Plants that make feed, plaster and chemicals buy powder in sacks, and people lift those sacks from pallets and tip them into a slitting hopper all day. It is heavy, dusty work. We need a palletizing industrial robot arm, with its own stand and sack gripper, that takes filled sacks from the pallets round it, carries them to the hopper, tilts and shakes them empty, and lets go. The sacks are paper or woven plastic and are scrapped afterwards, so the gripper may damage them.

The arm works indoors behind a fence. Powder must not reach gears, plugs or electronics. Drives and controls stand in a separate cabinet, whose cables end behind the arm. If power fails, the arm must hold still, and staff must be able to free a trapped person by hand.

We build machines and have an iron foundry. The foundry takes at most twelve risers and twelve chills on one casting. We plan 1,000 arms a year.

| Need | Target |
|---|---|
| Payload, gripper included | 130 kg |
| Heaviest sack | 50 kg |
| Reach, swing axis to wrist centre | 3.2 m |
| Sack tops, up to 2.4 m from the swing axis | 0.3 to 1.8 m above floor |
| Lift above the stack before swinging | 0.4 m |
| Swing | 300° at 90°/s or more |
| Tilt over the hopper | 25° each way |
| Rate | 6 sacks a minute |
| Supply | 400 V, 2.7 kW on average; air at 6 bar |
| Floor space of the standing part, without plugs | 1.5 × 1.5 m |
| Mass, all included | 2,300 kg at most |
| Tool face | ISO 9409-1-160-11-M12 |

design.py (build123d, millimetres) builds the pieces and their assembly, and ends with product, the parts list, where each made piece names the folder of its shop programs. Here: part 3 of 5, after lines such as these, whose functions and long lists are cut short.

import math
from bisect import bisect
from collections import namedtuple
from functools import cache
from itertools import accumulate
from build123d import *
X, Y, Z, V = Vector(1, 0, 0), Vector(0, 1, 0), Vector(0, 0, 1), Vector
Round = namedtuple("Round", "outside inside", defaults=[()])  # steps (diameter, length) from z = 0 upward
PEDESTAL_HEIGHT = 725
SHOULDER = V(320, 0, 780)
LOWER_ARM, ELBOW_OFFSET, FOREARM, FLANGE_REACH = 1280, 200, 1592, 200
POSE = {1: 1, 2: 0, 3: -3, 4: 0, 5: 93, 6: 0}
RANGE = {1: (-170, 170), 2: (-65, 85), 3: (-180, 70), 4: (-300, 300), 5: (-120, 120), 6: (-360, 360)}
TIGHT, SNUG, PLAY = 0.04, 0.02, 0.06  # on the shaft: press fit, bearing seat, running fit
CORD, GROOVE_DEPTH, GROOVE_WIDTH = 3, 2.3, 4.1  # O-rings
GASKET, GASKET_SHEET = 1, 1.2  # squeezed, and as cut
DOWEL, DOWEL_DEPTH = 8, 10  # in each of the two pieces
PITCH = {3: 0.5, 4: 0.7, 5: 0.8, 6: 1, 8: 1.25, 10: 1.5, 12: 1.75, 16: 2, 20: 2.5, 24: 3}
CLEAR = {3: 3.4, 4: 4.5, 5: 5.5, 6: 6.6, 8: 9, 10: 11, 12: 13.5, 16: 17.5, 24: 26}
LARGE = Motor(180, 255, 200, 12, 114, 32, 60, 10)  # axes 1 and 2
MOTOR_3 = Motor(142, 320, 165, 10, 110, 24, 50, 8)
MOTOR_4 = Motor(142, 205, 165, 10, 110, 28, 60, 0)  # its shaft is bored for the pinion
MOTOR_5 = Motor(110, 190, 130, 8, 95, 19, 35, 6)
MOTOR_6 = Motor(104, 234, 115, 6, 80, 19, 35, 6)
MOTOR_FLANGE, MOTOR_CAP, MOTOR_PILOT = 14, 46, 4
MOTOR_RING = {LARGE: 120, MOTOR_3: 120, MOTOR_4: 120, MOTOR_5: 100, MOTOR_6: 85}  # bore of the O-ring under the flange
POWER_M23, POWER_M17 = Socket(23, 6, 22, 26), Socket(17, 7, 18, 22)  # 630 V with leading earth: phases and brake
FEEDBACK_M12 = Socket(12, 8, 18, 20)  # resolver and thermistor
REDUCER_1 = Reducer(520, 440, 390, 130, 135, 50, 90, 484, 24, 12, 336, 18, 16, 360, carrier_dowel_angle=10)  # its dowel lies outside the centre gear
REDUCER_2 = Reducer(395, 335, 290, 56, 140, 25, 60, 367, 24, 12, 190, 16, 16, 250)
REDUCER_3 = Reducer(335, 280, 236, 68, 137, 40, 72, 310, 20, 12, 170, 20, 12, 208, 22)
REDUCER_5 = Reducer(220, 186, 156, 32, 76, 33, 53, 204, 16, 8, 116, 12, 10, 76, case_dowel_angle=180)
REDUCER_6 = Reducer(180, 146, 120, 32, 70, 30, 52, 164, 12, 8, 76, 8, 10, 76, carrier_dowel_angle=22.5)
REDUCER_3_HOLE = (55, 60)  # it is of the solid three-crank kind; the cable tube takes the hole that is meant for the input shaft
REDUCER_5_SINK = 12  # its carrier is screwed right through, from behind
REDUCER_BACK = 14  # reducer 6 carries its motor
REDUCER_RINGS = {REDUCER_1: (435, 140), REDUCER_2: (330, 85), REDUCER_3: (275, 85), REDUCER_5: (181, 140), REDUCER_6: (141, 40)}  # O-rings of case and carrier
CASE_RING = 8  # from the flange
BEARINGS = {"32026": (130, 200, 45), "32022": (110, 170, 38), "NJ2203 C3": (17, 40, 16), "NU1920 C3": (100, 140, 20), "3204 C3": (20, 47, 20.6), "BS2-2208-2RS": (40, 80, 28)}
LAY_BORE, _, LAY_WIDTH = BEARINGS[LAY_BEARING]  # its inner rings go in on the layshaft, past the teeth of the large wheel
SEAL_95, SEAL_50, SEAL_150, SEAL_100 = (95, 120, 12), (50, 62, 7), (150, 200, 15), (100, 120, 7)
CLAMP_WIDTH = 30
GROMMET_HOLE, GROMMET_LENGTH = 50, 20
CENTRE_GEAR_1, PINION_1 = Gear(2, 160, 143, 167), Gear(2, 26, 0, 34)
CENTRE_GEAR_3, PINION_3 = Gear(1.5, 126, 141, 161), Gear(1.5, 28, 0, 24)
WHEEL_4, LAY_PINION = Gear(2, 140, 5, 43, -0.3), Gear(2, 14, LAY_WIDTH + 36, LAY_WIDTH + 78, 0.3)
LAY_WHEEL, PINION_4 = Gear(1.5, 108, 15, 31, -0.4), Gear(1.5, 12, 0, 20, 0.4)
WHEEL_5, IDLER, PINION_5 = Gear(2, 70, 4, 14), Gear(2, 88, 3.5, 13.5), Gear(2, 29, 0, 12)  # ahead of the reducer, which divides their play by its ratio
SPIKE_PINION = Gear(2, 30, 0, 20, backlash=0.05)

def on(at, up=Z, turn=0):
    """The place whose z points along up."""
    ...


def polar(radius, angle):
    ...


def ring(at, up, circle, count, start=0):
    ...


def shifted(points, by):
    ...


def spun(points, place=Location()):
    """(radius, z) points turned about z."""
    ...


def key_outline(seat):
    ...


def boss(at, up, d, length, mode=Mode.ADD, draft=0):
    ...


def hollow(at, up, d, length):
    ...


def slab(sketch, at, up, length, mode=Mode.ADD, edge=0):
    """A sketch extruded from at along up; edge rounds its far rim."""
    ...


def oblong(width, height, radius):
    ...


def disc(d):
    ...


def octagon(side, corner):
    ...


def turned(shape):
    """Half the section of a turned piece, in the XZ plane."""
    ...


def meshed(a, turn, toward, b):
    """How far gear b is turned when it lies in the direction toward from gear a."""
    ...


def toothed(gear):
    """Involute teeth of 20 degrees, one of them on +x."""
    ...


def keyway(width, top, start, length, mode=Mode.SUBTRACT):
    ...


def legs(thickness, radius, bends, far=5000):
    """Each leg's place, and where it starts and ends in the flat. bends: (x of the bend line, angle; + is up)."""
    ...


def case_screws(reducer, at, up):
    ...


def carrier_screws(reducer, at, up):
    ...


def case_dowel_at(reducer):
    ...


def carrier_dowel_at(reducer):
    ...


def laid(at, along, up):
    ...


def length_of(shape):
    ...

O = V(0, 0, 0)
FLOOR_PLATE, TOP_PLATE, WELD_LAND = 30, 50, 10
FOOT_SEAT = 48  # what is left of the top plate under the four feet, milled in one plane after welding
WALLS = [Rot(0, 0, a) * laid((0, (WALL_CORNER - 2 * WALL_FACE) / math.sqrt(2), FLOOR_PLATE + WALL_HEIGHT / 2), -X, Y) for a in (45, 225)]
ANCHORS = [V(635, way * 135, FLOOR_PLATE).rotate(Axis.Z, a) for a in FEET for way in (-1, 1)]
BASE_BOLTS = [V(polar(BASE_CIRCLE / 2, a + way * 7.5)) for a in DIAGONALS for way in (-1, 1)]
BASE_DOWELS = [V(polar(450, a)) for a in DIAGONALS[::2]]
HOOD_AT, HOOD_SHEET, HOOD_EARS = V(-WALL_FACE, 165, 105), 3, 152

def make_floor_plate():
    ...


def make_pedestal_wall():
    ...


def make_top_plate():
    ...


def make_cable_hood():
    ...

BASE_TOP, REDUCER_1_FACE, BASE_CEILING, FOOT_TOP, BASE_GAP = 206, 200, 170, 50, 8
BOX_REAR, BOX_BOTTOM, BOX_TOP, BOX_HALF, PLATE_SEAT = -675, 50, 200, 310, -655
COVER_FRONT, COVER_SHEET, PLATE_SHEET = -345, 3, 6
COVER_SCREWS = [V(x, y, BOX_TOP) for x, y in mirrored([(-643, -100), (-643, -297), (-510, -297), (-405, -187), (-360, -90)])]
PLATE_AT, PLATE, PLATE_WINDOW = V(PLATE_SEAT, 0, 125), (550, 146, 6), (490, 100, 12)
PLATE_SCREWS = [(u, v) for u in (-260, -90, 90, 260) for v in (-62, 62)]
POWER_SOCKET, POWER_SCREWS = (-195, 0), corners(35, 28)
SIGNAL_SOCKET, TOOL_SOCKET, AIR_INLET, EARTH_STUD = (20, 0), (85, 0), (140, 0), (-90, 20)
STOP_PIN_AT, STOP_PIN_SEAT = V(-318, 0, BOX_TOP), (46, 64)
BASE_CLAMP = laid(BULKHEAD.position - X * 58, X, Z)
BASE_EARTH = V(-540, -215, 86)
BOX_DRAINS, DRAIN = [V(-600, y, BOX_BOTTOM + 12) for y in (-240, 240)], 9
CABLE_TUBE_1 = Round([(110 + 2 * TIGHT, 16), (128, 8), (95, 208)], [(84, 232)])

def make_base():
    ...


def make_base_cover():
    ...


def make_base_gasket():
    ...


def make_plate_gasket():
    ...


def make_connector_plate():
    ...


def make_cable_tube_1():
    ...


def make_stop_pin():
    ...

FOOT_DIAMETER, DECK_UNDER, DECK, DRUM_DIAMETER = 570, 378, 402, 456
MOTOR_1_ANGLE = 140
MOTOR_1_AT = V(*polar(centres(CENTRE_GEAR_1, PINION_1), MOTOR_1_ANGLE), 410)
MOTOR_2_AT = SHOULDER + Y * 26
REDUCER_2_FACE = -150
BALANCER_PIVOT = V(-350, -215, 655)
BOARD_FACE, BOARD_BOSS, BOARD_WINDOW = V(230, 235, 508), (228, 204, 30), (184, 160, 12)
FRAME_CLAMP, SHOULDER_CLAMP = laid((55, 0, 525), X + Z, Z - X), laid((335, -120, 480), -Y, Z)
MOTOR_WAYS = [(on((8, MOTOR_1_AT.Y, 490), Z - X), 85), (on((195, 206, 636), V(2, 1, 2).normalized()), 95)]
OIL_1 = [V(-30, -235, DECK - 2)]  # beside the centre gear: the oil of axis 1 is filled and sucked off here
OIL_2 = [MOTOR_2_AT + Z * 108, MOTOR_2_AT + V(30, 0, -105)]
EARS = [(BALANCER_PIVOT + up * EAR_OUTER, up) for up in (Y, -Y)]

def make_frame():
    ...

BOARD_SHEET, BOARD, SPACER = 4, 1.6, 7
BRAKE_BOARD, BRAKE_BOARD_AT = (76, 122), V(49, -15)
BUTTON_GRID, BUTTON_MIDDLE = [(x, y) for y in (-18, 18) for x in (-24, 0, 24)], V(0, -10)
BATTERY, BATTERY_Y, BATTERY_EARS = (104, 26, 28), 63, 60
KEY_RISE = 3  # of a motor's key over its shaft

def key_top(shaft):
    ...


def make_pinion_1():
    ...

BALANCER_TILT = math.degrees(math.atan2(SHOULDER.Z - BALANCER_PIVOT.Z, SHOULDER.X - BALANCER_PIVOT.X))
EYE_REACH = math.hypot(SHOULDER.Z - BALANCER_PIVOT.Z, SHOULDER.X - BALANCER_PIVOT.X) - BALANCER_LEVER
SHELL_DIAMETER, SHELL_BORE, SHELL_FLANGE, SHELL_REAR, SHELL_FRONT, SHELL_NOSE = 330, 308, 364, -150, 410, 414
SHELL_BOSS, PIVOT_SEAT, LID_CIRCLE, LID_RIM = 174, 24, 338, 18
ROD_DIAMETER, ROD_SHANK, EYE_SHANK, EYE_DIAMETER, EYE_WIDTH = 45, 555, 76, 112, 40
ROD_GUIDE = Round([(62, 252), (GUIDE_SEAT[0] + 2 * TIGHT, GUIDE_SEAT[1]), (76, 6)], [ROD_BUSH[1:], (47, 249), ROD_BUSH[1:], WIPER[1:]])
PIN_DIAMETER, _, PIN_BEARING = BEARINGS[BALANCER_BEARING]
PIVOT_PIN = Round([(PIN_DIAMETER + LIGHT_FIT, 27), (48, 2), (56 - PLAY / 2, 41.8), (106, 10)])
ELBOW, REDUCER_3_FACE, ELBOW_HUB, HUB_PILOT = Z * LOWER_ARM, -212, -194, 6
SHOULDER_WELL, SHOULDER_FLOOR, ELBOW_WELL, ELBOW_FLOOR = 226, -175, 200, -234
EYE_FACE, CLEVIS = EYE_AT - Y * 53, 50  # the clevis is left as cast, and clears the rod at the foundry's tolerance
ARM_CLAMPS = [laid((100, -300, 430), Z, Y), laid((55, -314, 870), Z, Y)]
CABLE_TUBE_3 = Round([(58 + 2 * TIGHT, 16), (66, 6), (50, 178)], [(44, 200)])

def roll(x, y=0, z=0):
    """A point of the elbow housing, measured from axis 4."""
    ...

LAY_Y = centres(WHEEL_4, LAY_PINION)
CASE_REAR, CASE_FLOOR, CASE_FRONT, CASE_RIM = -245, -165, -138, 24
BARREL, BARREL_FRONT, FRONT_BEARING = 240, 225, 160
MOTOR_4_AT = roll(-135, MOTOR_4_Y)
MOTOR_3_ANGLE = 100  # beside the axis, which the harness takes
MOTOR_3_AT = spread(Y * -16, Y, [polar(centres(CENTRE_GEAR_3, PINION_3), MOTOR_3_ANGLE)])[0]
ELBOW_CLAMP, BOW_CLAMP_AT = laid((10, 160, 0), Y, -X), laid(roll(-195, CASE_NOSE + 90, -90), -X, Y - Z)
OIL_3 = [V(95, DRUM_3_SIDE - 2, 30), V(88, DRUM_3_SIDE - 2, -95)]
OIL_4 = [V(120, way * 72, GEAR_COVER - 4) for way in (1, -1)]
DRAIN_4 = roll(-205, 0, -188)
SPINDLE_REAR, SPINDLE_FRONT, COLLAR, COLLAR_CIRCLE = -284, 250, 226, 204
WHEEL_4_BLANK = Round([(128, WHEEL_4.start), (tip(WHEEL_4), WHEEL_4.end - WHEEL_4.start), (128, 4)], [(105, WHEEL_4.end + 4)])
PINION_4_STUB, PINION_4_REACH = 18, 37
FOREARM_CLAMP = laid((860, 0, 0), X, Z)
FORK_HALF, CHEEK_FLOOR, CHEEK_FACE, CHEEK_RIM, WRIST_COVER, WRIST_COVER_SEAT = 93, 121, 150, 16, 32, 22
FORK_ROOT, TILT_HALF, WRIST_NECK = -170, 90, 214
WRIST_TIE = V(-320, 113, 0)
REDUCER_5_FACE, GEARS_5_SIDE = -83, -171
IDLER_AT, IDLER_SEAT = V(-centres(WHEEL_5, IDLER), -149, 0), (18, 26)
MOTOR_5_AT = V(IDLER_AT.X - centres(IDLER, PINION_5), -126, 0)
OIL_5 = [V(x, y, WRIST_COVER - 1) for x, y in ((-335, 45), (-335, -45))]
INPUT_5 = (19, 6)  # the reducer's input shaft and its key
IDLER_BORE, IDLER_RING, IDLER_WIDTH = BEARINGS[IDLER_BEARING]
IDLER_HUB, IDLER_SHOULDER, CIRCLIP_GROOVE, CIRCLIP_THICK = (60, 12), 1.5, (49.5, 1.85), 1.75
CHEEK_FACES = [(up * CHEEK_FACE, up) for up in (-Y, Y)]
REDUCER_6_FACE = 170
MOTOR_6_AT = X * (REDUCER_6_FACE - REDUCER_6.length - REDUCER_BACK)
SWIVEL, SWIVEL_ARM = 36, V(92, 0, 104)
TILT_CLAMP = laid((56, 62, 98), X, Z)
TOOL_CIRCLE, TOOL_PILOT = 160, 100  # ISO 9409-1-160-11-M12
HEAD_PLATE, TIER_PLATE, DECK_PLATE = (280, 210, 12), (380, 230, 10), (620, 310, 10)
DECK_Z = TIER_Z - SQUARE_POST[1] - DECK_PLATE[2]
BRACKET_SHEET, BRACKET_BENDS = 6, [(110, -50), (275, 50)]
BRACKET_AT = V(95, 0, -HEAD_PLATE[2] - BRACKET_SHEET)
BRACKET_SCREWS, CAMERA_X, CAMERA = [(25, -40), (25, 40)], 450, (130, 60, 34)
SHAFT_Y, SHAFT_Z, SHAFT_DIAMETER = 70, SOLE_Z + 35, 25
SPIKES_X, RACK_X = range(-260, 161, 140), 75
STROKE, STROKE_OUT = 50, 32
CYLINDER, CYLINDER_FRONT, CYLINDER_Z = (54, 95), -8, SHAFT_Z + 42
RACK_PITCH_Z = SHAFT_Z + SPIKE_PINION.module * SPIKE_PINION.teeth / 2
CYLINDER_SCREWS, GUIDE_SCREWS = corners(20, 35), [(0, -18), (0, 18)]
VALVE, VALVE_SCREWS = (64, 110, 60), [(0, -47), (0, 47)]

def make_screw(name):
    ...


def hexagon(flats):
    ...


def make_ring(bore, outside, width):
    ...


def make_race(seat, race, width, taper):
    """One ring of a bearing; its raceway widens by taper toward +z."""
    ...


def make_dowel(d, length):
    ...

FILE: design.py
def make_lock_nut():
    with BuildPart() as nut:
        add(make_ring(100, 130, 18))
        with PolarLocations(65, 4):
            Box(8, 10, 40, mode=Mode.SUBTRACT)
    return nut.part


def make_key(seat, height):
    with BuildPart() as key:
        slab(key_outline(seat), seat.at[0] - X * seat.depth, X, height)
    return key.part


def make_o_ring(bore):
    with BuildPart() as part:
        Torus((bore + CORD) / 2, CORD / 2)
    return part.part


def face_groove(bore):
    """For an O-ring in the face z = 0; the ring lies on its outer wall."""
    outside = bore + 2 * CORD - 0.5
    add(make_ring(outside - 2 * GROOVE_WIDTH, outside, GROOVE_DEPTH), mode=Mode.SUBTRACT)


def make_sealing_cap():
    with BuildPart() as cap:
        slab(disc(30), O, -Z, 8, edge=0.6)
        hollow(Z * -2, -Z, 26, 6)
    return cap.part


def make_grommet(bore):
    r, rim, end = bore / 2, GROMMET_HOLE / 2, -GROMMET_LENGTH
    with BuildPart() as grommet:
        add(spun([(r + 3, 0), (rim - 1, 0), (rim + 2, -4), (rim + 2, end + 4), (rim - 1, end), (r + 3, end), (r, end + 7), (r, -7)]))
    return grommet.part


def make_button_boot():
    top = BOARD_SHEET
    with BuildPart() as boot:
        add(spun([(4.8, -1.5), (5.8, -1.5), (6.8, 0), (6.4, 0), (6.4, top), (8, top), (8, top + 1), (6.4, top + 1.5), (5.5, top + 4), (0, top + 4), (0, top + 2.6), (4.8, top + 2.6)]))
    return boot.part


def make_edge_guard(bore):
    r = bore / 2
    with BuildPart() as guard:
        add(spun([(r, -10), (r, 0), (r + 2.5, 0), (r + 2.5, 2), (r + 1, 3), (r - 0.8, 2), (r - 1.5, 0), (r - 1.5, -6), (r - 0.8, -10)]))
    return guard.part


def make_drain_plug():
    with BuildPart() as plug:
        slab(disc(14), O, Z, 3, edge=1)
        boss(O, -Z, DRAIN + 1.5, 10)
    return plug.part


def make_nipple():
    with BuildPart() as nipple:
        extrude(hexagon(7), 3)
        add(spun([(0, -5), (3, -5), (3, 3), (2.3, 4.5), (2.3, 6), (3.25, 7.5), (2, 10), (0, 10)]))
    return nipple.part


def make_circlip():
    """As it sits in its groove, with a plier hole in each lug."""
    r = CIRCLIP_GROOVE[0] / 2
    with BuildPart() as clip:
        with BuildSketch():
            Circle(r)
            with Locations((1, 0)):
                Circle(r - 3.4, mode=Mode.SUBTRACT)
            lugs = [polar(r - 3.4, way * 20) for way in (1, -1)]
            with Locations(lugs):
                Circle(3)
                Circle(1.25, mode=Mode.SUBTRACT)
            with Locations((r, 0)):
                Rectangle(12, 8, mode=Mode.SUBTRACT)
        extrude(amount=CIRCLIP_THICK)
    return clip.part


def make_seal(bore, outside, width):
    r, rim = bore / 2, outside / 2
    with BuildPart() as seal:
        add(spun([(r + 1, 0), (rim, 0), (rim, width), (rim - 2, width), (rim - 2, 2.5), (r + 3, 2.5), (r + 2, width - 1), (r, width - 1), (r, width - 3)]))
    return seal.part


def make_oil_plug():
    with BuildPart() as plug:
        boss(O, Z, 21, 3)
        boss(O, -Z, 16, 8)
        slab(hexagon(8), Z * 3, -Z, 6, Mode.SUBTRACT)
    return plug.part


def make_buffer(d, height):
    with BuildPart() as buffer:
        slab(disc(d), O, Z, height, edge=5)
        boss(O, -Z, 8, 13)
    return buffer.part


def make_anchor():
    """What stands above the floor."""
    with BuildPart() as anchor:
        boss(Z * -FLOOR_PLATE, Z, 24, FLOOR_PLATE + 32)
        boss(O, Z, 44, 4)
        slab(hexagon(36), Z * 4, Z, 21)
    return anchor.part


def make_clamp(clamp):
    with BuildPart() as block:
        slab(oblong(CLAMP_WIDTH, clamp.length, 5), Z * -clamp.height / 2, Z, clamp.height)
        r, half = clamp.bore / 2, CLAMP_WIDTH / 2
        add(spun([(0, -half), (r + 2, -half), (r, 6 - half), (r, half - 6), (r + 2, half), (0, half)], on(O, X)), mode=Mode.SUBTRACT)
        with GridLocations(0, clamp.pitch, 1, 2):
            Hole(CLEAR[6] / 2)
    return block.part


def make_panel_socket(thread, body):
    with BuildPart() as socket:
        extrude(hexagon(thread + 4), 4)
        boss(O, Z, body, 14)
        boss(O, -Z, thread, 16)
        hollow(Z * 14, -Z, body - 4, 9)
    return socket.part


def make_power_socket():
    with BuildPart() as socket:
        extrude(oblong(80, 66, 5), 5)
        slab(oblong(58, 80, 10), O, Z, 70, edge=8)
        slab(oblong(54, 44, 4), O, -Z, 16)
        slab(oblong(38, 58, 4), Z * 70, -Z, 25, Mode.SUBTRACT)
        with Locations(POWER_SCREWS):
            Hole(CLEAR[4] / 2)
    return socket.part


def make_battery():
    with BuildPart() as pack:
        slab(oblong(*BATTERY[:2], 6), O, -Z, BATTERY[2], edge=5)
        slab(oblong(2 * BATTERY_EARS + 12, 14, 4), O, -Z, 2.4)
        with GridLocations(2 * BATTERY_EARS, 0, 2, 1):
            Hole(CLEAR[3] / 2)
    return pack.part


def motor_outline(motor, inset=0):
    return octagon(motor.side - 2 * inset, round(motor.side - math.sqrt(2) * (motor.circle / 2 - 0.85 * motor.screw - 2) - 0.6 * inset))


# For each motor: the seats of its power and its feedback socket, the way they stand, and the way their elbows are turned
SOCKET_SEATS = {1: ([V(LARGE.side / 2, y, 232) for y in (-12, 22)], X, -Z), 2: ([V(LARGE.side / 2, -20, z) for z in (238, 210)], X, Y * 3 - Z),
                3: ([V(x, 40, MOTOR_3.length) for x in (-12, 22)], Z, -Y), 4: ([V(x, 40, MOTOR_4.length) for x in (12, -22)], Z, -Y),
                5: ([V(26, y, MOTOR_5.length) for y in (26, -4)], Z, -X), 6: ([V(MOTOR_6.side / 2, 0, MOTOR_6_AT.X + z) for z in (10, -14)], X, X)}


def motor_sockets(n):
    """Kind, seat and mouth of both sockets. Those of motor 6 are straight, and lie sunk behind the hollow trunnion."""
    seats, out, leaves = SOCKET_SEATS[n]
    return [(kind, seat, on(seat + (out if n == 6 else out * kind.rise + leaves.normalized() * kind.reach), leaves.normalized()))
            for kind, seat in zip((POWER_M23 if n < 5 else POWER_M17, FEEDBACK_M12), seats)]


def sockets_on(n):
    for kind, seat, mouth in motor_sockets(n):
        inward = -Plane(mouth).z_dir
        if n != 6:
            slab(oblong(kind.thread + 3, kind.thread + 3, 5), seat, SOCKET_SEATS[n][1], kind.rise + kind.thread / 2 + 3, edge=2)
        boss(mouth.position, inward, kind.thread, 5 if n == 6 else kind.reach)
        hollow(mouth.position, inward, kind.thread - 3, 6)
        boss(mouth.position + inward, inward, kind.thread - 6, 5)


def make_motor_case(motor):
    with BuildPart() as case:
        extrude(oblong(motor.side, motor.side, motor.side / 9), MOTOR_FLANGE)
        extrude(motor_outline(motor), motor.length - MOTOR_CAP)
        boss(O, -Z, motor.pilot - PLAY / 2, MOTOR_PILOT)
        hollow(Z * 20, Z, 0.86 * motor.side, motor.length)
        Hole(motor.shaft / 2 + PLAY / 2)
        with PolarLocations(motor.circle / 2, 4, 45):
            Hole(CLEAR[motor.screw] / 2)
        if motor in MOTOR_RING:
            face_groove(MOTOR_RING[motor])
        if motor is MOTOR_6:
            sockets_on(6)
    return case.part


def make_motor_cap(motor, n):
    with BuildPart() as cap:
        slab(motor_outline(motor), Z * (motor.length - MOTOR_CAP), Z, MOTOR_CAP, edge=8)
        slab(motor_outline(motor, 5), Z * (motor.length - MOTOR_CAP), Z, MOTOR_CAP - 6, Mode.SUBTRACT)
        if motor is not MOTOR_6:
            sockets_on(n)
    return cap.part


def make_motor_stator(motor):
    stack, r, bore = motor.length - MOTOR_CAP - 52, 0.43 * motor.side, 0.26 * motor.side
    with BuildPart() as stator:
        add(spun([(bore, 38), (r, 38), (r, stack), (bore, stack)]))
        add(spun([(bore + 3, 24), (r - 5, 24), (r - 5, stack + 14), (bore + 3, stack + 14)]))  # winding heads
    return stator.part


def make_motor_brake(motor):
    with BuildPart() as brake:
        boss(Z * (motor.length - MOTOR_CAP), -Z, 0.86 * motor.side, 32)
        hollow(O, Z, motor.shaft + PLAY, motor.length)
    return brake.part


def make_motor_resolver(motor):
    with BuildPart() as resolver:
        boss(Z * (motor.length - MOTOR_CAP), Z, 52, 22)
        hollow(O, Z, motor.shaft + 1, motor.length)
    return resolver.part


def make_motor_rotor(motor):
    with BuildPart() as rotor:
        boss(Z * -motor.reach, Z, motor.shaft, motor.reach + motor.length - MOTOR_CAP + 22)
        boss(Z * 38, Z, 0.5 * motor.side, motor.length - MOTOR_CAP - 90)
        if motor.key:
            keyway(motor.key, motor.shaft / 2 + KEY_RISE, 1 - motor.reach, 22, Mode.ADD)
        else:
            hollow(Z * -motor.reach, Z, PINION_4_STUB, 30)
    return rotor.part


def main_bearing(reducer):
    """Bore, outside and width of the angular-contact pair, and where the two lie."""
    return (reducer.carrier - 12, (reducer.carrier + reducer.body) / 2, round(reducer.length / 6)), [round(f * reducer.length) for f in (0.2, 0.78)]


def case_seat(reducer):
    """Where its flange lies on the housing."""
    return (reducer.flange_from, reducer.flange_from - CASE_RING) if reducer is REDUCER_5 else (reducer.flange_to, reducer.flange_to + CASE_RING)


def make_reducer_case(reducer):
    (_, outside, width), places = main_bearing(reducer)
    seat, groove = case_seat(reducer)
    with BuildPart() as case:
        boss(Z * reducer.length, -Z, reducer.body - PLAY, reducer.length - reducer.nose)
        boss(Z * reducer.flange_from, Z, reducer.flange, reducer.flange_to - reducer.flange_from)
        Hole(reducer.carrier / 2 + 0.5)
        hollow([Z * z for z in places], Z, outside, width)
        hollow(case_screws(reducer, O, Z), Z, CLEAR[reducer.screw], reducer.length)
        hollow(case_dowel_at(reducer) + Z * (seat - DOWEL_DEPTH), Z, DOWEL, 2 * DOWEL_DEPTH)
        add(Pos(0, 0, groove - GROOVE_WIDTH / 2) * make_ring(reducer.body - 2 * GROOVE_DEPTH, reducer.body, GROOVE_WIDTH), mode=Mode.SUBTRACT)
        if reducer is REDUCER_6:
            back = Z * (reducer.length + REDUCER_BACK)
            boss(back, -Z, reducer.body - PLAY, REDUCER_BACK)
            hollow(Z * reducer.length, Z, reducer.carrier + 1, 1)
            Hole(MOTOR_6.pilot / 2)
            hollow(ring(back, Z, MOTOR_6.circle, 4, 45), -Z, MOTOR_6.screw, REDUCER_BACK)
    return case.part


def make_reducer_carrier(reducer):
    (bore, outside, width), places = main_bearing(reducer)
    with BuildPart() as carrier:
        revolve(turned(Round([(reducer.carrier - PLAY, reducer.length)], [(reducer.bore, reducer.length)])))
        add([Pos(0, 0, z - PLAY / 2) * make_ring(bore - PLAY, outside, width + PLAY) for z in places], mode=Mode.SUBTRACT)
        hollow(carrier_screws(reducer, O, Z), Z, reducer.out_screw, 2.5 * reducer.out_screw)
        hollow(carrier_dowel_at(reducer), Z, DOWEL, DOWEL_DEPTH)
        face_groove(REDUCER_RINGS[reducer][1])
        if reducer in (REDUCER_1, REDUCER_3, REDUCER_5):
            hollow(Z * (reducer.length - 24), Z, reducer.bore + 17, 12 + PLAY)
        if reducer is REDUCER_3:
            add(make_ring(REDUCER_3_HOLE[0], reducer.bore + 2, REDUCER_3_HOLE[1]))
        if reducer is REDUCER_5:
            hollow(carrier_screws(reducer, O, Z), Z, CLEAR[reducer.out_screw], reducer.length)
            hollow(carrier_screws(reducer, Z * reducer.length, Z), -Z, 17.5, REDUCER_5_SINK)
    return carrier.part


def make_input_shaft():
    length, end = REDUCER_5.length, REDUCER_5_FACE - GEARS_5_SIDE + WHEEL_5.start
    with BuildPart() as shaft:
        boss(Z * (end - WHEEL_5.end), -Z, REDUCER_5.bore - PLAY, length / 2)
        boss(Z * (length - 24), Z, REDUCER_5.bore + 16, 12)  # its ball bearing
        boss(Z * end, -Z, INPUT_5[0], WHEEL_5.end)
        keyway(INPUT_5[1], INPUT_5[0] / 2 + KEY_RISE, end - WHEEL_5.end, WHEEL_5.end - 1, Mode.ADD)
    return shaft.part


def make_centre_gear(reducer, gear):
    with BuildPart() as wheel:
        slab(toothed(gear), Z * gear.start, Z, gear.end - gear.start)
        boss(Z * gear.start, -Z, reducer.bore - PLAY, gear.start / 2)
        boss(Z * (reducer.length - 24), Z, reducer.bore + 16, 12)  # its ball bearing
        Hole(0.4 * reducer.bore)
    return wheel.part


def make_input_gear(motor, d, start, end):
    """It lies on the motor's shaft, from start to end before the flange."""
    with BuildPart() as sleeve:
        boss(Z * -start, -Z, d, end - start)
        hollow(O, -Z, motor.shaft - SNUG / 2, motor.reach + 1)
        keyway(motor.key, key_top(motor.shaft), -motor.reach, motor.reach)
    return sleeve.part


SWIVEL_INLETS, SWIVEL_OUTLETS = [V(FLANGE_REACH + 3, 52, 103), V(FLANGE_REACH + 3, 71, 91)], [V(32, 0, -8), V(-32, 0, -8)]


def make_swivel_rotor():
    with BuildPart() as rotor:
        boss(O, Z, 184, SWIVEL)
        boss(Z * -8, Z, TOOL_PILOT - PLAY, SWIVEL + 14)
        hollow(ring(O, Z, TOOL_CIRCLE, 6), Z, CLEAR[12], SWIVEL)
        boss((0, TOOL_CIRCLE / 2, -DOWEL_DEPTH), Z, 12 - PLAY / 2, SWIVEL + 2 * DOWEL_DEPTH)
        hollow(SWIVEL_OUTLETS, Z, 6, 10)
    return rotor.part


def make_swivel_stator():
    with BuildPart() as stator:
        start = X * (FLANGE_REACH + 3)
        boss(start, X, 216, SWIVEL - 6)
        boss(SWIVEL_INLETS, X, 26, SWIVEL - 6)
        slab(oblong(150, 30, 6), SWIVEL_ARM + X * 62, Z, 7)
        hollow(start, X, 184 + PLAY, SWIVEL)
        hollow(SWIVEL_ARM, Z, CLEAR[8], 7)
        hollow(SWIVEL_INLETS, X, 6, 10)
    return stator.part


CYLINDER_PORTS = [V(x, -12, -CYLINDER[1]) for x in (-12, 12)]
CYLINDER_THREADS = [V(x, -CYLINDER[0] / 2, z - CYLINDER[1] / 2) for x, z in CYLINDER_SCREWS]


def make_cylinder_barrel():
    with BuildPart() as barrel:
        slab(oblong(CYLINDER[0], CYLINDER[0], 2), O, -Z, CYLINDER[1])
        hollow(Z * -15, -Z, 40, STROKE + 20)
        hollow(O, -Z, 16 + PLAY, 15)
        hollow(CYLINDER_THREADS, Y, 6, 14)
        hollow(CYLINDER_PORTS, Z, 6, 8)
    return barrel.part


def make_cylinder_rod():
    with BuildPart() as rod:
        boss(Z * (-15 - STROKE), -Z, 40 - PLAY, 20)
        boss(Z * (-15 - STROKE), Z, 16, STROKE + 25)
        boss(Z * 10, Z, 8, 14)
    return rod.part


VALVE_INLETS, VALVE_OUTLETS = [V(20, 0, VALVE[2]), V(-20, 0, VALVE[2])], [V(x, -38, 42) for x in (-10, 18)]
VALVE_CAMERA, CAMERA_SOCKET = V(VALVE[0] / 2, 0, 42), V(-CAMERA[0] / 2, 0, -CAMERA[2] / 2 - 3)


def make_valve():
    with BuildPart() as valve:
        extrude(oblong(*VALVE[:2], 4), 8)
        slab(oblong(VALVE[0], 76, 3), O, Z, VALVE[2], edge=2)
        with Locations(VALVE_SCREWS):
            Hole(CLEAR[5] / 2)
        hollow(VALVE_INLETS, -Z, 6, 8)
        hollow(VALVE_OUTLETS, Y, 6, 8)
        hollow([p.rotate(Axis.Z, 180) for p in VALVE_OUTLETS], -Y, 6, 8)
        hollow(VALVE_CAMERA, -X, 6, 8)
    return valve.part


def make_camera():
    with BuildPart() as camera:
        slab(oblong(*CAMERA[:2], 6), O, -Z, CAMERA[2], edge=3)
        boss([(x, 0, -CAMERA[2]) for x in (-35, 35)], -Z, 30, 5)
        hollow([X * -40, X * 40], -Z, 5, 12)
        hollow(CAMERA_SOCKET, X, 6, 8)
    return camera.part


# ================================================================ where the links stand
BASE = Pos(0, 0, PEDESTAL_HEIGHT)
FRAME = BASE * Rot(0, 0, POSE[1])
ARM = FRAME * Pos(SHOULDER) * Rot(0, POSE[2], 0)
HOUSING = ARM * Pos(ELBOW) * Rot(0, POSE[3], 0)
TUBE = HOUSING * Pos(roll(0)) * Rot(POSE[4], 0, 0)
WRIST = TUBE * Pos(FOREARM, 0, 0)
TILT = WRIST * Rot(0, POSE[5], 0)
TOOL = TILT * Rot(POSE[6], 0, 0)
GRIPPER = TOOL * laid(X * (FLANGE_REACH + SWIVEL), Z, -X)
BALANCER = FRAME * Pos(BALANCER_PIVOT) * Rot(0, -BALANCER_TILT, 0)
PANEL = BASE * on(PLATE_AT - X * GASKET, -X)
PANEL_FACE = PANEL * Pos(0, 0, PLATE_SHEET)
BOARDS = FRAME * on(BOARD_FACE + Y * GASKET, Y)
BACK = HOUSING * on(roll(CASE_REAR - GASKET), -X)
CHEEKS = [WRIST * on(at + up * GASKET, up) for at, up in CHEEK_FACES]
HALVES = {"left": GRIPPER, "right": GRIPPER * Rot(0, 0, 180)}
CAMERA_AT = GRIPPER * Pos(BRACKET_AT) * legs(BRACKET_SHEET, BRACKET_SHEET, BRACKET_BENDS)[-1][0] * Pos(CAMERA_X, 0, 0)
MOTORS = {1: (LARGE, FRAME * on(MOTOR_1_AT)), 2: (LARGE, FRAME * on(MOTOR_2_AT, Y, 90)),
          3: (MOTOR_3, HOUSING * on(MOTOR_3_AT, Y)), 4: (MOTOR_4, HOUSING * on(MOTOR_4_AT, X)),
          5: (MOTOR_5, WRIST * on(MOTOR_5_AT, Y)), 6: (MOTOR_6, TILT * on(MOTOR_6_AT, -X))}
LAY_TURN, IDLER_TURN = meshed(WHEEL_4, 0, 0, LAY_PINION), meshed(WHEEL_5, 0, 180, IDLER)
ROTOR_TURN = {1: meshed(CENTRE_GEAR_1, 0, MOTOR_1_ANGLE, PINION_1), 3: meshed(CENTRE_GEAR_3, 0, MOTOR_3_ANGLE, PINION_3),
              4: meshed(LAY_WHEEL, LAY_TURN, 0, PINION_4), 5: meshed(IDLER, IDLER_TURN, 180, PINION_5)}
ROTORS = {n: place * Rot(0, 0, ROTOR_TURN.get(n, 0)) for n, (_, place) in MOTORS.items()}
CASES = {1: FRAME * on(Z * REDUCER_1_FACE), 2: FRAME * on(SHOULDER + Y * REDUCER_2_FACE, Y), 3: HOUSING * on(Y * REDUCER_3_FACE, Y),
         5: WRIST * on(Y * REDUCER_5_FACE, -Y), 6: TILT * on(X * REDUCER_6_FACE, -X)}
CARRIERS = {1: BASE * on(Z * REDUCER_1_FACE), 2: ARM * on(Y * REDUCER_2_FACE, Y), 3: ARM * on(ELBOW + Y * REDUCER_3_FACE, Y),
            5: TILT * on(Y * REDUCER_5_FACE, -Y), 6: TOOL * on(X * REDUCER_6_FACE, -X)}
LAYSHAFT_AT = HOUSING * on(roll(CASE_REAR - LAY_WIDTH, LAY_Y), X, LAY_TURN)
WHEEL_5_AT, IDLER_PLACE = WRIST * on(Y * (GEARS_5_SIDE - WHEEL_5.start), Y), WRIST * on((IDLER_AT.X, GEARS_5_SIDE - IDLER.start, 0), Y, IDLER_TURN)
RACK_START = CYLINDER_FRONT + 10 + STROKE_OUT
SPIKE_TURN = 6 + math.degrees((SHAFT_Y - RACK_START - 5.5 * math.pi * SPIKE_PINION.module) / (RACK_PITCH_Z - SHAFT_Z))
SHAFTS = [half * on((0, SHAFT_Y, SHAFT_Z), X, SPIKE_TURN) for half in HALVES.values()]
CYLINDERS = [half * on((RACK_X, CYLINDER_FRONT, CYLINDER_Z), Y) for half in HALVES.values()]
TRUNK_CLAMPS = [BASE * BASE_CLAMP, FRAME * FRAME_CLAMP, FRAME * SHOULDER_CLAMP, HOUSING * ELBOW_CLAMP]
INNER_CLAMPS = [*(ARM * place for place in ARM_CLAMPS), TUBE * FOREARM_CLAMP]
EARTHS = [PANEL * on(EARTH_STUD, -Z), BASE * on(BASE_EARTH)]
CABLE_TUBES = {1: (CABLE_TUBE_1, BASE * Pos(0, 0, REDUCER_1_FACE - 24)), 3: (CABLE_TUBE_3, ARM * on(ELBOW + Y * ELBOW_FLOOR, Y))}

# ================================================================ the list of pieces
IRON, STEEL, ALLOY, GEAR_STEEL, C45 = "ductile iron", "mild steel S235", "alloy steel 42CrMo4", "case-hardening steel 16MnCr5", "steel C45"
LIGHT, CAST_LIGHT, BRONZE, STAINLESS, NBR = "aluminium 6061-T6", "aluminium A356", "phosphor bronze", "stainless steel 304", "rubber NBR"
PLATE_STEEL, ACETAL, SPRING_STEEL = "structural steel S355", "acetal (POM)", "spring steel"
ORANGE, DARK, GREY, BRIGHT, BLACK = "#ff7a1a paint", "#5c5e5d paint", "#7d7f7e paint", "steel", "blackened steel"
MOTOR_NAMES = {motor: (f"AC servo motor {size} 400 V, up to 4200 rpm, with 24 V brake, resolver and thermistor", grams) for motor, size, grams in (
    (LARGE, "5.5 kW 32 Nm", 28000), (MOTOR_3, "5.4 kW 26 Nm", 26000), (MOTOR_4, "3.3 kW 16 Nm", 15000), (MOTOR_5, "2.4 kW 8.6 Nm", 8500), (MOTOR_6, "1.9 kW 6.4 Nm", 7500))}

REDUCERS = {1: (REDUCER_1, "hollow cycloidal reducer 4900 Nm i=33 with centre gear", 125000, "frame", "base"), 2: (REDUCER_2, "cycloidal reducer 7000 Nm i=275", 98000, "frame", "lower arm"),
            3: (REDUCER_3, "three-crank cycloidal reducer 4900 Nm i=57 with centre gear", 60000, "elbow", "lower arm"),
            5: (REDUCER_5, "cycloidal reducer 1320 Nm i=81 with input shaft", 14500, "forearm", "tilt"), 6: (REDUCER_6, "cycloidal reducer 780 Nm i=129 with motor flange", 10500, "tilt", "flange")}
MOTOR_BODIES = {1: "frame", 2: "frame", 3: "elbow", 4: "elbow", 5: "forearm", 6: "tilt"}
GEARED = (1, 3, 5)  # spur gears lie between these motors and their reducers
SWIVEL_NAME, CYLINDER_NAME = "rotary union with slip ring, one air way, four poles", "compact air cylinder 40 x 50, double acting"
PIECES, BODIES, COUNT = {}, {"base": []}, {}


def copies(name, body, shape, places, **facts):
    """Places a piece, and enters it and its copies in the lists. body: one for all copies, or one each."""
    places = places if isinstance(places, list) else [places]
    PIECES[name] = facts
    for owner in body if isinstance(body, list) else [body] * len(places):
        COUNT[name] = COUNT.get(name, 0) + 1
        BODIES.setdefault(owner, []).append(f"{name}-{COUNT[name]}")
    return [place * shape for place in places]


def made(name, body, shape, places, material, finish, **facts):
    return copies(name, body, shape, places, folder=name.lower().replace(" ", "_"), material=material, finish=finish, **facts)


def screws(name, body, standard, place, points, up):
    return copies(name, body, make_screw(standard), [p * on(at, up) for p in (place if isinstance(place, list) else [place]) for at in points], bought=standard)


def level(pairs, z):
    return [(x, y, z) for x, y in pairs]


def threads(points, way, d, depth, male=False, pitch=None):
    return [{"male": male, "d": d, "pitch": pitch or PITCH[d], "from": V(p), "to": V(p) + way * depth} for p in points]


def motor_part(name, axes, bodies, make, share, finish):
    motor = MOTORS[axes[0]][0]
    places = [ROTORS[n] if make is make_motor_rotor else MOTORS[n][1] for n in axes]
    shape = make(motor, *axes) if make is make_motor_cap else make(motor)
    return copies(name, bodies, shape, places, bought=MOTOR_NAMES[motor][0], grams=round(share * MOTOR_NAMES[motor][1]), finish=finish, material="steel")


def motor_screws(name, axes, body, standard):
    return screws(name, body, standard, [MOTORS[n][1] for n in axes], ring(Z * MOTOR_FLANGE, Z, MOTORS[axes[0]][0].circle, 4, 45), Z)


def reducer_part(n, part, shape=None):
    reducer, name, grams, outer, inner = REDUCERS[n]
    facts = lambda share, finish=BRIGHT: dict(bought=name, grams=round(share * grams), finish=finish, material="steel")
    title = f"Reducer {n} {part}"
    if part == "case":
        tapped_back = threads(ring(Z * (reducer.length + REDUCER_BACK), Z, MOTOR_6.circle, 4, 45), -Z, MOTOR_6.screw, REDUCER_BACK - 1) if n == 6 else []
        return copies(title, outer, make_reducer_case(reducer), CASES[n], threads=tapped_back, **facts(0.3, ORANGE))
    if part == "bearing":
        size, places = main_bearing(reducer)
        return copies(title, outer, make_ring(*size), [CASES[n] * Pos(0, 0, z) for z in places], **facts(0.02))
    if part == "carrier":
        holes = [] if n == 5 else threads(carrier_screws(reducer, O, Z), Z, reducer.out_screw, 2.5 * reducer.out_screw)
        return copies(title, inner, make_reducer_carrier(reducer), CARRIERS[n], threads=holes, **facts(0.6))
    if n in GEARED:
        return copies(title, f"input {n}", shape, CASES[n], **facts(0.025 if n == 5 else 0.06))
    return copies(title, f"rotor {n}", shape, ROTORS[n], **facts(0.015))


def reducer_screws(n, part, standard):
    reducer, _, _, outer, inner = REDUCERS[n]
    up = Z if n == 5 else -Z
    if part == "case":
        return screws(f"Case {n} screw", outer, standard, CASES[n], case_screws(reducer, Z * (reducer.flange_to if n == 5 else reducer.flange_from), Z), up)
    seat = {1: BASE_CEILING - REDUCER_1_FACE, 2: SHOULDER_FLOOR - REDUCER_2_FACE, 3: ELBOW_FLOOR - REDUCER_3_FACE, 5: reducer.length - REDUCER_5_SINK, 6: -11}[n]
    return screws(f"Carrier {n} screw", inner, standard, CARRIERS[n], carrier_screws(reducer, Z * seat, Z), up)


def dowels(name, body, places):
    """Each place lies in the joint's face."""
    return copies(name, body, make_dowel(DOWEL, 2 * DOWEL_DEPTH), [place * Pos(0, 0, -DOWEL_DEPTH) for place in places], bought=f"ISO2338 {DOWEL}x{2 * DOWEL_DEPTH}")


def bearing(name, body, size, kind, places, taper=0):
    bore, outside, width = BEARINGS[size]
    race = round(bore + 0.32 * (outside - bore), 1)
    shape = make_race(bore, race, width, taper) if name.endswith("inner") else make_race(outside, race + PLAY, width, taper)
    return copies(name, body, shape, places, bought=f"{kind} bearing {size}", grams=round(shape.volume * 0.006), finish=BRIGHT, material="steel")


def o_rings(bore):
    """All of one size: under motors' flanges, round reducers' pilots, in their carriers' faces."""
    sunk = Pos(0, 0, GROOVE_DEPTH / 2)
    seats = [(MOTOR_RING.get(motor), MOTOR_BODIES[n], place * sunk) for n, (motor, place) in MOTORS.items()]
    for n, (reducer, _, _, outer, inner) in REDUCERS.items():
        seats += zip(REDUCER_RINGS[reducer], (outer, inner), (CASES[n] * Pos(0, 0, case_seat(reducer)[1]), CARRIERS[n] * sunk))
    bodies, places = zip(*[(body, place) for size, body, place in seats if size == bore])
    return copies(f"O-ring {bore}", list(bodies), make_o_ring(bore), list(places), bought=f"ORING {bore}x{CORD}")


def grommets(name, body, bore, places):
    return copies(name, body, make_grommet(bore), places, bought=f"split cable grommet, hole {GROMMET_HOLE}, bundle {bore}", material=NBR, finish="black rubber", grams=40)


def edge_guards(n, body):
    tube, place = CABLE_TUBES[n]
    bore = tube.inside[0][0]
    mouths = [place * on(O, -Z), place * on(Z * length_of(tube))]
    return copies(f"Edge guard {n}", body, make_edge_guard(bore), mouths, bought=f"push-in cable bush for a {bore} mm tube", material="PA6", finish="black plastic", grams=bore // 10)


def seal(name, body, size, places):
    return copies(name, body, make_seal(*size), places, bought="radial shaft seal %d x %d x %d" % size, material="rubber FKM", finish="black rubber", grams=size[1] * size[2] // 20)


def clamps(name, body, clamp, places):
    return copies(name, body, make_clamp(clamp), places, bought=f"split cable clamp DIN 3015, {clamp.bore} mm", material="PA6", finish="black plastic", grams=clamp.length)


def clamp_screws(name, bodies, clamp, places, standard):
    return screws(name, [b for b in bodies for _ in range(2)], standard, places, [(0, way * clamp.pitch / 2, clamp.height / 2) for way in (1, -1)], Z)


def socket(name, thread, body, at, bought):
    return copies(name, "base", make_panel_socket(thread, body), PANEL_FACE * Pos(*at), bought=bought, material="brass", finish="nickel", grams=60, threads=threads([O], -Z, thread, 16, True, 1.5))


def key(name, body, seat, height, place):
    shape = make_key(seat, height)
    return copies(name, body, shape, place, bought=f"parallel key DIN 6885 A {seat.d} x {height} x {seat.more}", material="steel", finish=BRIGHT, grams=round(shape.volume * 0.00785))


def every(*names):
    """All copies of these pieces; a name with its number stands for itself."""
    return [copy for name in names for copy in ([f"{name}-{k + 1}" for k in range(COUNT[name])] if name in COUNT else [name])]


def point(place, at=O):
    return [round(v, 3) for v in (place * Pos(V(at))).position]


def way(place, direction):
    return [round(v, 7) for v in (place * Pos(V(direction).normalized())).position - place.position]


def put(place, direction, travel, *names, **more):
    return {"put": every(*names), "from": way(place, direction), "travel": travel, **more}


def led(place, moves, *names):
    return {"put": every(*names), "path": [[v * V(move).length for v in way(place, move)] for move in moves]}


def group(name, first, *steps):
    return {"group": name, "steps": [{"put": every(*first.split(", "))}, *steps]}


def motor(size, k=1, cap=None):
    return [*(f"{size} motor {part}-{k}" for part in ("case", "stator", "rotor", "brake", "resolver")), f"{cap or size} motor cap-1"]


def reducer(n, case_ring, carrier_ring, *steps):
    parts, k = ", ".join(f"Reducer {n} {part}" for part in ("case", "bearing", "carrier", "input gear")), list(REDUCERS).index(n) + 1
    return group(f"reducer {n}", parts, put(CASES[n], -Z if n == 5 else Z, 130, case_ring, f"Case dowel-{k}"), put(CARRIERS[n], -Z, 20, carrier_ring, f"Carrier dowel-{k}"), *steps)


def some(name, first, last):
    return every(name)[first - 1:last]


def hinge(name, parent, child, place, axis, **more):
    return {"name": name, "type": "hinge", "on": parent, "moves": child, "at": point(place), "axis": way(place, axis), **more}


def main_axis(n, parent, child, place, axis):
    return hinge(f"axis {n}", parent, child, place, axis, range=[end - POSE[n] for end in RANGE[n]])


def mesh(follows, drive, follower, driver, between):
    return {"follows": follows, "drive": drive, "ratio": -driver.teeth / follower.teeth, "between": between}


# ================================================================ wiring
BRAKE_AMPS = (0.8, 0.8, 0.6, 0.6, 0.4, 0.4)
MOTOR_LEADS = ((2.5, 10), (2.5, 10), (2.5, 10), (1.5, 6), (0.75, 4.5), (0.75, 3.5))  # mm2, and amps at the motor's rated power
BOARD_PLUGS = {"brake supply": ("Brake board-1", "J1", 175), "brakes": ("Brake board-1", "J2", 175),
               "link": ("Measuring board-1", "J1", 160), "resolvers 1": ("Measuring board-1", "J2", 160), "resolvers 2": ("Measuring board-1", "J3", 160)}
BRAKE_SUPPLY = (("LIFT", "brown", sum(BRAKE_AMPS)), ("RELEASE", "red", 1.6), ("SENSE", "white", 0.01), ("GND", "blue", sum(BRAKE_AMPS)))  # net, colour, amps


def feedback_nets(n):
    return ["EXCITE", "GND", f"SINE{n}", "MID", f"COSINE{n}", "MID", f"HEAT{n}", "GND"]


def end(copy, by, place, at, out, leaves=None, **more):
    return {"on": copy, "by": by, "at": point(place, at), "out": way(place, out), **({"exit": way(place, leaves)} if leaves else {}), **more}


def hold(place, at=O, along=X, **more):
    return {"at": point(place, at), "along": way(place, along), **more}


def via(place, *points):
    return [point(place, p) for p in points]


def cable(kind, start, finish, nets, first, second, colours, amps):
    """first, second: its pins at the two ends."""
    return {"kind": kind, "from": start, "to": finish, "cores": [[net, str(a), str(b), colour, 0 if net == "PE" else amps] for net, a, b, colour in zip(nets, first, second, colours.split())]}


def hose(start, finish):
    return {"kind": "PU hose 6x4", "d": 6, "from": start, "to": finish}


def bus_cable(start, finish, nets=("CAN_H", "CAN_L")):
    return cable("4x0.14 screened robot cable", start, finish, ["+24V", "GND", *nets], range(1, 5), range(1, 5), "brown blue white black", 0.5)


def feedback_cable(n):
    """Four twisted pairs under one screen."""
    bank, k = divmod(n - 1, 3)
    return cable("8x0.14 screened robot cable", f"resolvers {bank + 1}", f"feedback {n}", feedback_nets(n), range(8 * k + 1, 8 * k + 9), range(1, 9), "white brown green yellow grey pink red blue", 0.03)


def motor_wires(n):
    size, amps = MOTOR_LEADS[n - 1]
    cores = zip((f"U{n}", f"V{n}", "PE", f"W{n}"), (1, 2, 3, 6), ("brown", "black", "green-yellow", "grey"))
    return [*([net, f"power.{4 * n - 3 + k}", f"motor {n}.{pin}", f"{size} mm2 {colour} flex 600 V", 0 if net == "PE" else amps] for k, (net, pin, colour) in enumerate(cores)),
            [f"BRAKE{n}", f"brakes.{n}", f"motor {n}.4", "0.5 mm2 red flex 600 V", BRAKE_AMPS[n - 1]],
            ["GND", f"brakes.{n + 6}", f"motor {n}.5", "0.5 mm2 blue flex 600 V", BRAKE_AMPS[n - 1]]]


def motor_ends(n, copy, **more):
    return {f"{name} {n}": end(copy, f"M{kind.thread} {kind.poles}", MOTORS[n][1] * mouth, O, Z, **more) for name, (kind, _, mouth) in zip(("motor", "feedback"), motor_sockets(n))}


def arm_harness():
    """It is drawn in from the base, its straight plugs one behind the other; the contacts at the base go into their sockets last.
    Through axes 1 and 3 it is a loose bundle of fine-stranded cores and thin cables, with 350 and 400 mm along the axis.
    The elbow's clamp is closed with axis 3 in the middle of its range, so that it twists 125 degrees each way."""
    behind, late, labelled = lambda socket: (*socket, -16), {"after": "Swivel screw-1"}, {"keyed": "a label with the axis on plug and socket"}
    sockets = ("Swing motor cap-1", "Shoulder motor cap-1", "Elbow motor cap-1", "Roll motor cap-1", "Bend motor cap-1", "Turn motor case-1")
    ends = {
        "power": end("Connector plate-1", "heavy-duty 32", PANEL_FACE, behind(POWER_SOCKET), -Z, drawn="Power socket-1", amps=16, fitted_in_place=True),
        "signal": end("Connector plate-1", "M23 12", PANEL_FACE, behind(SIGNAL_SOCKET), -Z, drawn="Signal socket-1", fitted_in_place=True),
        "tool": end("Connector plate-1", "M12 4", PANEL_FACE, behind(TOOL_SOCKET), -Z, drawn="Tool socket-1", fitted_in_place=True),
        "air": end("Air inlet-1", "fitting", PANEL_FACE, behind(AIR_INLET), -Z),
        "plate earth": end("Earth screw-1", "ring M6", EARTHS[0], Z * 2, -X, row=way(EARTHS[0], Z)),
        "base earth": end("Earth screw-2", "ring M6", EARTHS[1], Z * 2, -X, row=way(EARTHS[1], Z)),
        **{name: {"board": board, "ref": ref} for name, (board, ref, _) in BOARD_PLUGS.items()},
        **{name: plug for n, copy in enumerate(sockets, 1) for name, plug in motor_ends(n, copy, **(late if n > 4 else labelled if n > 2 else {})).items()},
        "swivel air": end("Swivel stator-1", "fitting", TILT, SWIVEL_INLETS[0], -X, **late), "swivel": end("Swivel stator-1", "M8 4", TILT, SWIVEL_INLETS[1], -X, **late)}
    closed = lambda copy: {"by": copy, "after": copy}
    holds = {
        **{name: hold(place, **closed(f"Trunk clamp-{k}")) for k, (name, place) in enumerate(zip(("base", "frame", "shoulder", "elbow"), TRUNK_CLAMPS), 1)},
        **{name: hold(place, **closed(copy)) for name, place, copy in zip(("arm 1", "arm 2", "forearm"), INNER_CLAMPS, every("Arm clamp", "Forearm clamp"))},
        "bow": hold(HOUSING * BOW_CLAMP_AT, **closed("Bow clamp-1")), "tilt": hold(TILT * TILT_CLAMP, **closed("Tool line clamp-1")),
        "wrist": hold(WRIST, WRIST_TIE, tie="Wrist housing-1", **late),
        **{f"grommet {k}": hold(FRAME * mouth, Z * -GROMMET_LENGTH / 2, Z, **closed(f"Motor grommet-{k}")) for k, (mouth, _) in enumerate(MOTOR_WAYS, 1)},
        "column": hold(FRAME, (165, 0, 570), X * 3 - Z), "boards": hold(FRAME, (215, 95, 515), Y)}
    sleeved = lambda colour, *stations: {"via": list(stations), "cover": f"{colour} sleeve"}
    runs = [
        {"via": ["power", 320, "base"], "cover": "ties"}, ["signal", 235, "base"], ["tool", 255, "base"], ["air", 285, "base"],
        ["power", 115, "plate earth"], ["power", 105, "base earth"],
        ["base", 925, *via(BASE, (-350, 0, 105), (-310, 0, 102), (-200, 0, 70), (-70, 0, 55), (-5, 0, 115), (0, 0, 408)), "frame"],
        sleeved("orange", "frame", 130, "column", 295, *via(FRAME, (230, 10, 535), (300, -5, 495), (332, -55, 481)), "shoulder",
                825, *via(FRAME, (335, -190, 503), (330, -215, 570)), *via(ARM, (0, -216, -100), (10, -225, 20), (60, -270, 220)), "arm 1", 460, "arm 2"),
        ["arm 2", 885, *via(ARM, (20, -325, 1100), (0, -320, 1200), (0, -295, 1262), (0, -234, 1280)), "elbow"],
        ["column", 130, "boards"], *[["boards", length, name] for name, (_, _, length) in BOARD_PLUGS.items()],
        sleeved("black", "boards", 300, *via(FRAME, (190, 160, 495), (135, 165, 455), (75, 135, 445)), "grommet 1", 90, "motor 1"), ["grommet 1", 125, "feedback 1"],
        sleeved("orange", "boards", 460, *via(FRAME, (205, 50, 495), (160, 35, 468), (105, 75, 475), (88, 130, 515), (115, 166, 558)), "grommet 2", 90, "motor 2"),
        sleeved("orange", "grommet 2", 115, "feedback 2"),
        sleeved("black", "elbow", 205, "motor 3"), ["elbow", 210, "feedback 3"],
        sleeved("black", "elbow", 250, *via(HOUSING, (30, 235, 15), (80, 255, 80)), "motor 4"), ["elbow", 265, *via(HOUSING, (30, 225, 15), (80, 228, 90)), "feedback 4"],
        sleeved("black", "elbow", 690, *via(HOUSING, (35, 225, -5), (100, 245, -5), (175, 250, 25), (190, 295, 85), (100, 322, 105), (-50, 319, 108)), "bow",
                1728, *via(HOUSING, roll(-290, 305, -90), roll(-385, 240, -80), roll(-415, 140, -55), roll(-380, 40, -20), roll(-300, 3)), "forearm"),
        sleeved("black", "forearm", 435, *via(TUBE, (960, 10, -10), (1060, 40, -26)), "motor 5"), ["forearm", 450, *via(TUBE, (960, 15, -3), (1060, 50, -2)), "feedback 5"],
        sleeved("black", "forearm", 450, *via(TUBE, (950, 20, 10), (1020, 48, 24), (1070, 60, 28)), *via(WRIST, (-450, 74, 28), (-385, 100, 16)), "wrist"),
        sleeved("black", "wrist", 415, *via(WRIST, (-200, 135, -20), (-90, 150, -50), (-25, 160, -35)), "motor 6"),
        ["wrist", 470, *via(WRIST, (-200, 135, -30), (-90, 145, -75), (-5, 155, -60)), "feedback 6"],
        ["wrist", 550, *via(WRIST, (-150, 140, 30), (-40, 155, 30)), *via(TILT, (0, 120, 19), (0, 80, 22), (0, 60, 60), (15, 62, 92)), "tilt"],
        ["tilt", 150, "swivel air"], ["tilt", 125, "swivel"]]
    wires = [*(wire for n in MOTORS for wire in motor_wires(n)),
             *([net, f"power.{24 + k}", f"brake supply.{k}", f"0.75 mm2 {colour} flex 600 V", amps] for k, (net, colour, amps) in enumerate(BRAKE_SUPPLY, 1)),
             *(["PE", f"power.{pin}", f"{name} earth.1", "2.5 mm2 green-yellow"] for pin, name in ((31, "plate"), (32, "base")))]
    cables = [*map(feedback_cable, MOTORS), bus_cable("signal", "link", "AB"), bus_cable("tool", "swivel"), hose("air", "swivel air")]
    return {"name": "Arm", "after": "Spindle screw-12", "ends": ends, "holds": holds, "runs": runs, "cables": cables, "wires": wires}


def gripper_lines():
    valve = GRIPPER * Pos(0, 0, DECK_Z + DECK_PLATE[2])
    line = lambda name, a, b, what, *route: {"name": name, "ends": {"a": a, "b": b}, "runs": [["a", *route, "b"]], "cables": [what("a", "b")]}
    lines = [line(name, end("Swivel rotor-1", by, GRIPPER, outlet, -Z), end("Valve terminal-1", by, valve, inlet, Z), what, length)
             for name, by, what, length, outlet, inlet in zip(("Gripper air", "Gripper cable"), ("fitting", "M8 4"), (hose, bus_cable), (285, 220), SWIVEL_OUTLETS, VALVE_INLETS)]
    lines.append(line("Camera cable", end("Valve terminal-1", "M8 4", valve, VALVE_CAMERA, X), end("Camera-1", "M8 4", CAMERA_AT, CAMERA_SOCKET, -X), bus_cable, 375))
    for k, (side, half) in enumerate(HALVES.items()):
        for stroke, outlet, port in zip(("out", "in"), VALVE_OUTLETS, CYLINDER_PORTS):
            lines.append(line(f"Hose, {side} spikes {stroke}", end("Valve terminal-1", "fitting", valve * Rot(0, 0, 180 * k), outlet, -Y),
                              end(f"Cylinder barrel-{k + 1}", "fitting", CYLINDERS[k], port, -Z), hose, 255, *via(half, (outlet.X + 10, -120, -305), (port.X + 45, -165, -345))))
    return lines


if __name__ == "__main__":
    spike_bodies, rack_bodies = ([f"{side} {part}" for side in HALVES] for part in ("spikes", "rack"))
    front_bearing, rear_bearing = TUBE * on(X * FRONT_BEARING, X), TUBE * on(X * CASE_FLOOR, X)
    lay_bearings = [HOUSING * on(roll(x, LAY_Y), X) for x in (CASE_FLOOR, CASE_REAR - LAY_WIDTH)]
    fork_bearing, idler_bearing, motor_plate = WRIST * on(Y * CHEEK_FLOOR, -Y), WRIST * on(IDLER_AT - Y * IDLER_WIDTH, Y), WRIST * on(MOTOR_5_AT, -Y)
    pivot_pins, eye_pin = [FRAME * on(at + up * (10 - length_of(PIVOT_PIN)), up) for at, up in EARS], ARM * on(EYE_FACE + Y * 100, -Y)
    pivot_bearings, eye = [BALANCER * on(up * (SHELL_BOSS - PIVOT_SEAT), up) for _, up in EARS], BALANCER * on((EYE_REACH, -EYE_WIDTH / 2, 0), Y)
    eye_bearing, guide = eye * Pos(0, 0, (EYE_WIDTH - PIN_BEARING) / 2), BALANCER * on(X * (SHELL_NOSE + 6 - length_of(ROD_GUIDE)), X)
    lid, spindle = BALANCER * on(X * SHELL_REAR, -X), TUBE * on(X * SPINDLE_REAR, X)
    behind_wheel_4, trunnion = TUBE * on(X * (CASE_FLOOR - length_of(WHEEL_4_BLANK)), -X), TILT * on(Y * (TILT_HALF - 5), Y)
    guard = BOARDS * Pos(BRAKE_BOARD_AT + BUTTON_MIDDLE + Z * BOARD_SHEET)
    coils, inner_bodies = ("Outer spring", "Middle spring", "Inner spring"), ["lower arm", "lower arm", "forearm"]
    hood, board_back = laid(HOOD_AT, Z, -X), -SPACER - BOARD
    oil_plugs = ([FRAME * on(p) for p in OIL_1] + [FRAME * on(p, Y) for p in OIL_2] + [HOUSING * on(p, Y) for p in OIL_3]
                 + [BACK * on(p) for p in OIL_4] + [cheek * on(p) for cheek in CHEEKS for p in OIL_5] + [HOUSING * on(DRAIN_4, -Z)])
    assembly = Compound(children=[
        *made("Floor plate", "base", make_floor_plate(), Location(), STEEL, DARK),  # Floor plate
        *made("Pedestal wall", "base", make_pedestal_wall(), WALLS, STEEL, DARK),  # Pedestal wall
        *made("Top plate", "base", make_top_plate(), BASE * Pos(0, 0, -FOOT_SEAT), STEEL, DARK),  # Top plate
        *made("Cable hood", "base", make_cable_hood(), hood, STEEL, "#f6f3dc paint"),  # Cable hood
        *screws("Hood screw", "base", "ISO4762 M8x12", hood, [(0, y, HOOD_SHEET) for y in (HOOD_EARS, -HOOD_EARS)], Z),  # Hood screw
        *copies("Anchor", "base", make_anchor(), [on(p) for p in ANCHORS], bought="bonded floor anchor M24 with nut and washer", material="steel", finish=DARK, grams=400, hosted=True),  # Anchor
        *copies("Base dowel", "base", make_dowel(20, 50), [BASE * on(p - Z * 25) for p in BASE_DOWELS], bought="ISO2338 20x50"),  # Base dowel

        *made("Base", "base", make_base(), BASE, IRON, ORANGE),  # Base
        *copies("Base washer", "base", make_ring(25, 44, 4), [BASE * on(p + Z * FOOT_TOP) for p in BASE_BOLTS], bought="ISO7089 M24"),  # Base washer
        *screws("Base bolt", "base", "ISO4017 M24x100", BASE, shifted(BASE_BOLTS, Z * (FOOT_TOP + 4)), Z),  # Base bolt
        *made("Base gasket", "base", make_base_gasket(), BASE * Pos(0, 0, BOX_TOP), NBR, "black rubber"),  # Base gasket
        *made("Base cover", "base", make_base_cover(), BASE * Pos(0, 0, BOX_TOP + GASKET), STEEL, ORANGE),  # Base cover
        *screws("Base cover screw", "base", "ISO7380 M6x12", BASE, shifted(COVER_SCREWS, Z * (GASKET + COVER_SHEET)), Z),  # Base cover screw
        *copies("Drain plug", "base", make_drain_plug(), [BASE * on(p) for p in BOX_DRAINS], bought="push-in sealing plug, hole 9", material=NBR, finish="black rubber", grams=1),  # Drain plug
        *made("Plate gasket", "base", make_plate_gasket(), PANEL * Pos(0, 0, -GASKET), NBR, "black rubber"),  # Plate gasket
        *made("Connector plate", "base", make_connector_plate(), PANEL, STEEL, ORANGE),  # Connector plate
        *screws("Connector plate screw", "base", "ISO7380 M6x16", PANEL_FACE, PLATE_SCREWS, Z),  # Connector plate screw
        *copies("Power socket", "base", make_power_socket(), PANEL_FACE * Pos(*POWER_SOCKET), bought="heavy-duty panel socket, 32 poles, 500 V 16 A", material="aluminium", finish="black paint", grams=450),  # Power socket
        *screws("Socket screw", "base", "ISO4762 M4x10", PANEL_FACE * Pos(*POWER_SOCKET), level(POWER_SCREWS, 5), Z),  # Socket screw
        *socket("Signal socket", 20, 23, SIGNAL_SOCKET, "M23 panel socket, 12 poles"),  # Signal socket
        *socket("Tool socket", 16, 12, TOOL_SOCKET, "M12 panel socket, 4 poles"),  # Tool socket
        *socket("Air inlet", 16, 14, AIR_INLET, "bulkhead push-in fitting for 6 mm hose"),  # Air inlet
        *copies("Earth washer", "base", make_ring(6.4, 11, 2), EARTHS, bought="serrated lock washer DIN 6798 A 6.4", material="spring steel", finish="zinc steel", grams=1),  # Earth washer
        *screws("Earth screw", "base", "ISO4762 M6x12", EARTHS, [Z * 2], Z),  # Earth screw
        *made("Cable tube 1", "base", make_cable_tube_1(), CABLE_TUBES[1][1], C45, BLACK),  # Cable tube 1
        *edge_guards(1, "base"),  # Edge guard 1
        *made("Stop pin", "base", make_stop_pin(), BASE * Pos(STOP_PIN_AT - Z * STOP_PIN_SEAT[1]), ALLOY, ORANGE),  # Stop pin

        *made("Frame", "frame", make_frame(), FRAME, IRON, ORANGE),  # Frame
        *reducer_part(1, "case"),  # Reducer 1 case
        *reducer_part(1, "bearing"),  # Reducer 1 bearing
        *reducer_part(1, "carrier"),  # Reducer 1 carrier
        *reducer_part(1, "input gear", make_centre_gear(REDUCER_1, CENTRE_GEAR_1)),  # Reducer 1 input gear
        *reducer_screws(1, "case", "ISO4762 M12x60"),  # Case 1 screw
        *reducer_screws(1, "carrier", "ISO4762 M16x60"),  # Carrier 1 screw
        *made("Pinion 1", "rotor 1", make_pinion_1(), ROTORS[1] * Pos(0, 0, -68), GEAR_STEEL, BRIGHT),  # Pinion 1
        *seal("Seal 95", ["frame", "elbow"], SEAL_95, [FRAME * on(Z * (DECK_UNDER + SEAL_95[2]), -Z), BACK * on(Z * 26, -Z)]),  # Seal 95
        *motor_part("Large motor case", (1, 2), "frame", make_motor_case, 0.2, ORANGE),  # Large motor case
        *motor_part("Large motor stator", (1, 2), "frame", make_motor_stator, 0.38, "copper"),  # Large motor stator
        *motor_part("Large motor rotor", (1, 2), ["rotor 1", "rotor 2"], make_motor_rotor, 0.24, BRIGHT),  # Large motor rotor
        *motor_part("Large motor brake", (1, 2), "frame", make_motor_brake, 0.14, BLACK),  # Large motor brake
        *motor_part("Large motor resolver", (1, 2), "frame", make_motor_resolver, 0.01, "brass"),  # Large motor resolver
        *motor_part("Swing motor cap", (1,), "frame", make_motor_cap, 0.03, ORANGE),  # Swing motor cap
        *motor_part("Shoulder motor cap", (2,), "frame", make_motor_cap, 0.03, ORANGE),  # Shoulder motor cap
        *motor_screws("Large motor screw", (1, 2), "frame", "ISO4762 M12x30"),  # Large motor screw
        *dowels("Case dowel", [outer for *_, outer, _ in REDUCERS.values()], [CASES[n] * Pos(case_dowel_at(r) + Z * case_seat(r)[0]) for n, (r, *_) in REDUCERS.items()]),  # Case dowel
        *dowels("Carrier dowel", [inner for *_, inner in REDUCERS.values()], [CARRIERS[n] * Pos(carrier_dowel_at(r)) for n, (r, *_) in REDUCERS.items()]),  # Carrier dowel
        *o_rings(435),  # O-ring 435
        *o_rings(330),  # O-ring 330
        *o_rings(275),  # O-ring 275
        *o_rings(181),  # O-ring 181
        *o_rings(141),  # O-ring 141
        *o_rings(140),  # O-ring 140
        *o_rings(120),  # O-ring 120
        *o_rings(100),  # O-ring 100
        *o_rings(85),  # O-ring 85
        *o_rings(40),  # O-ring 40
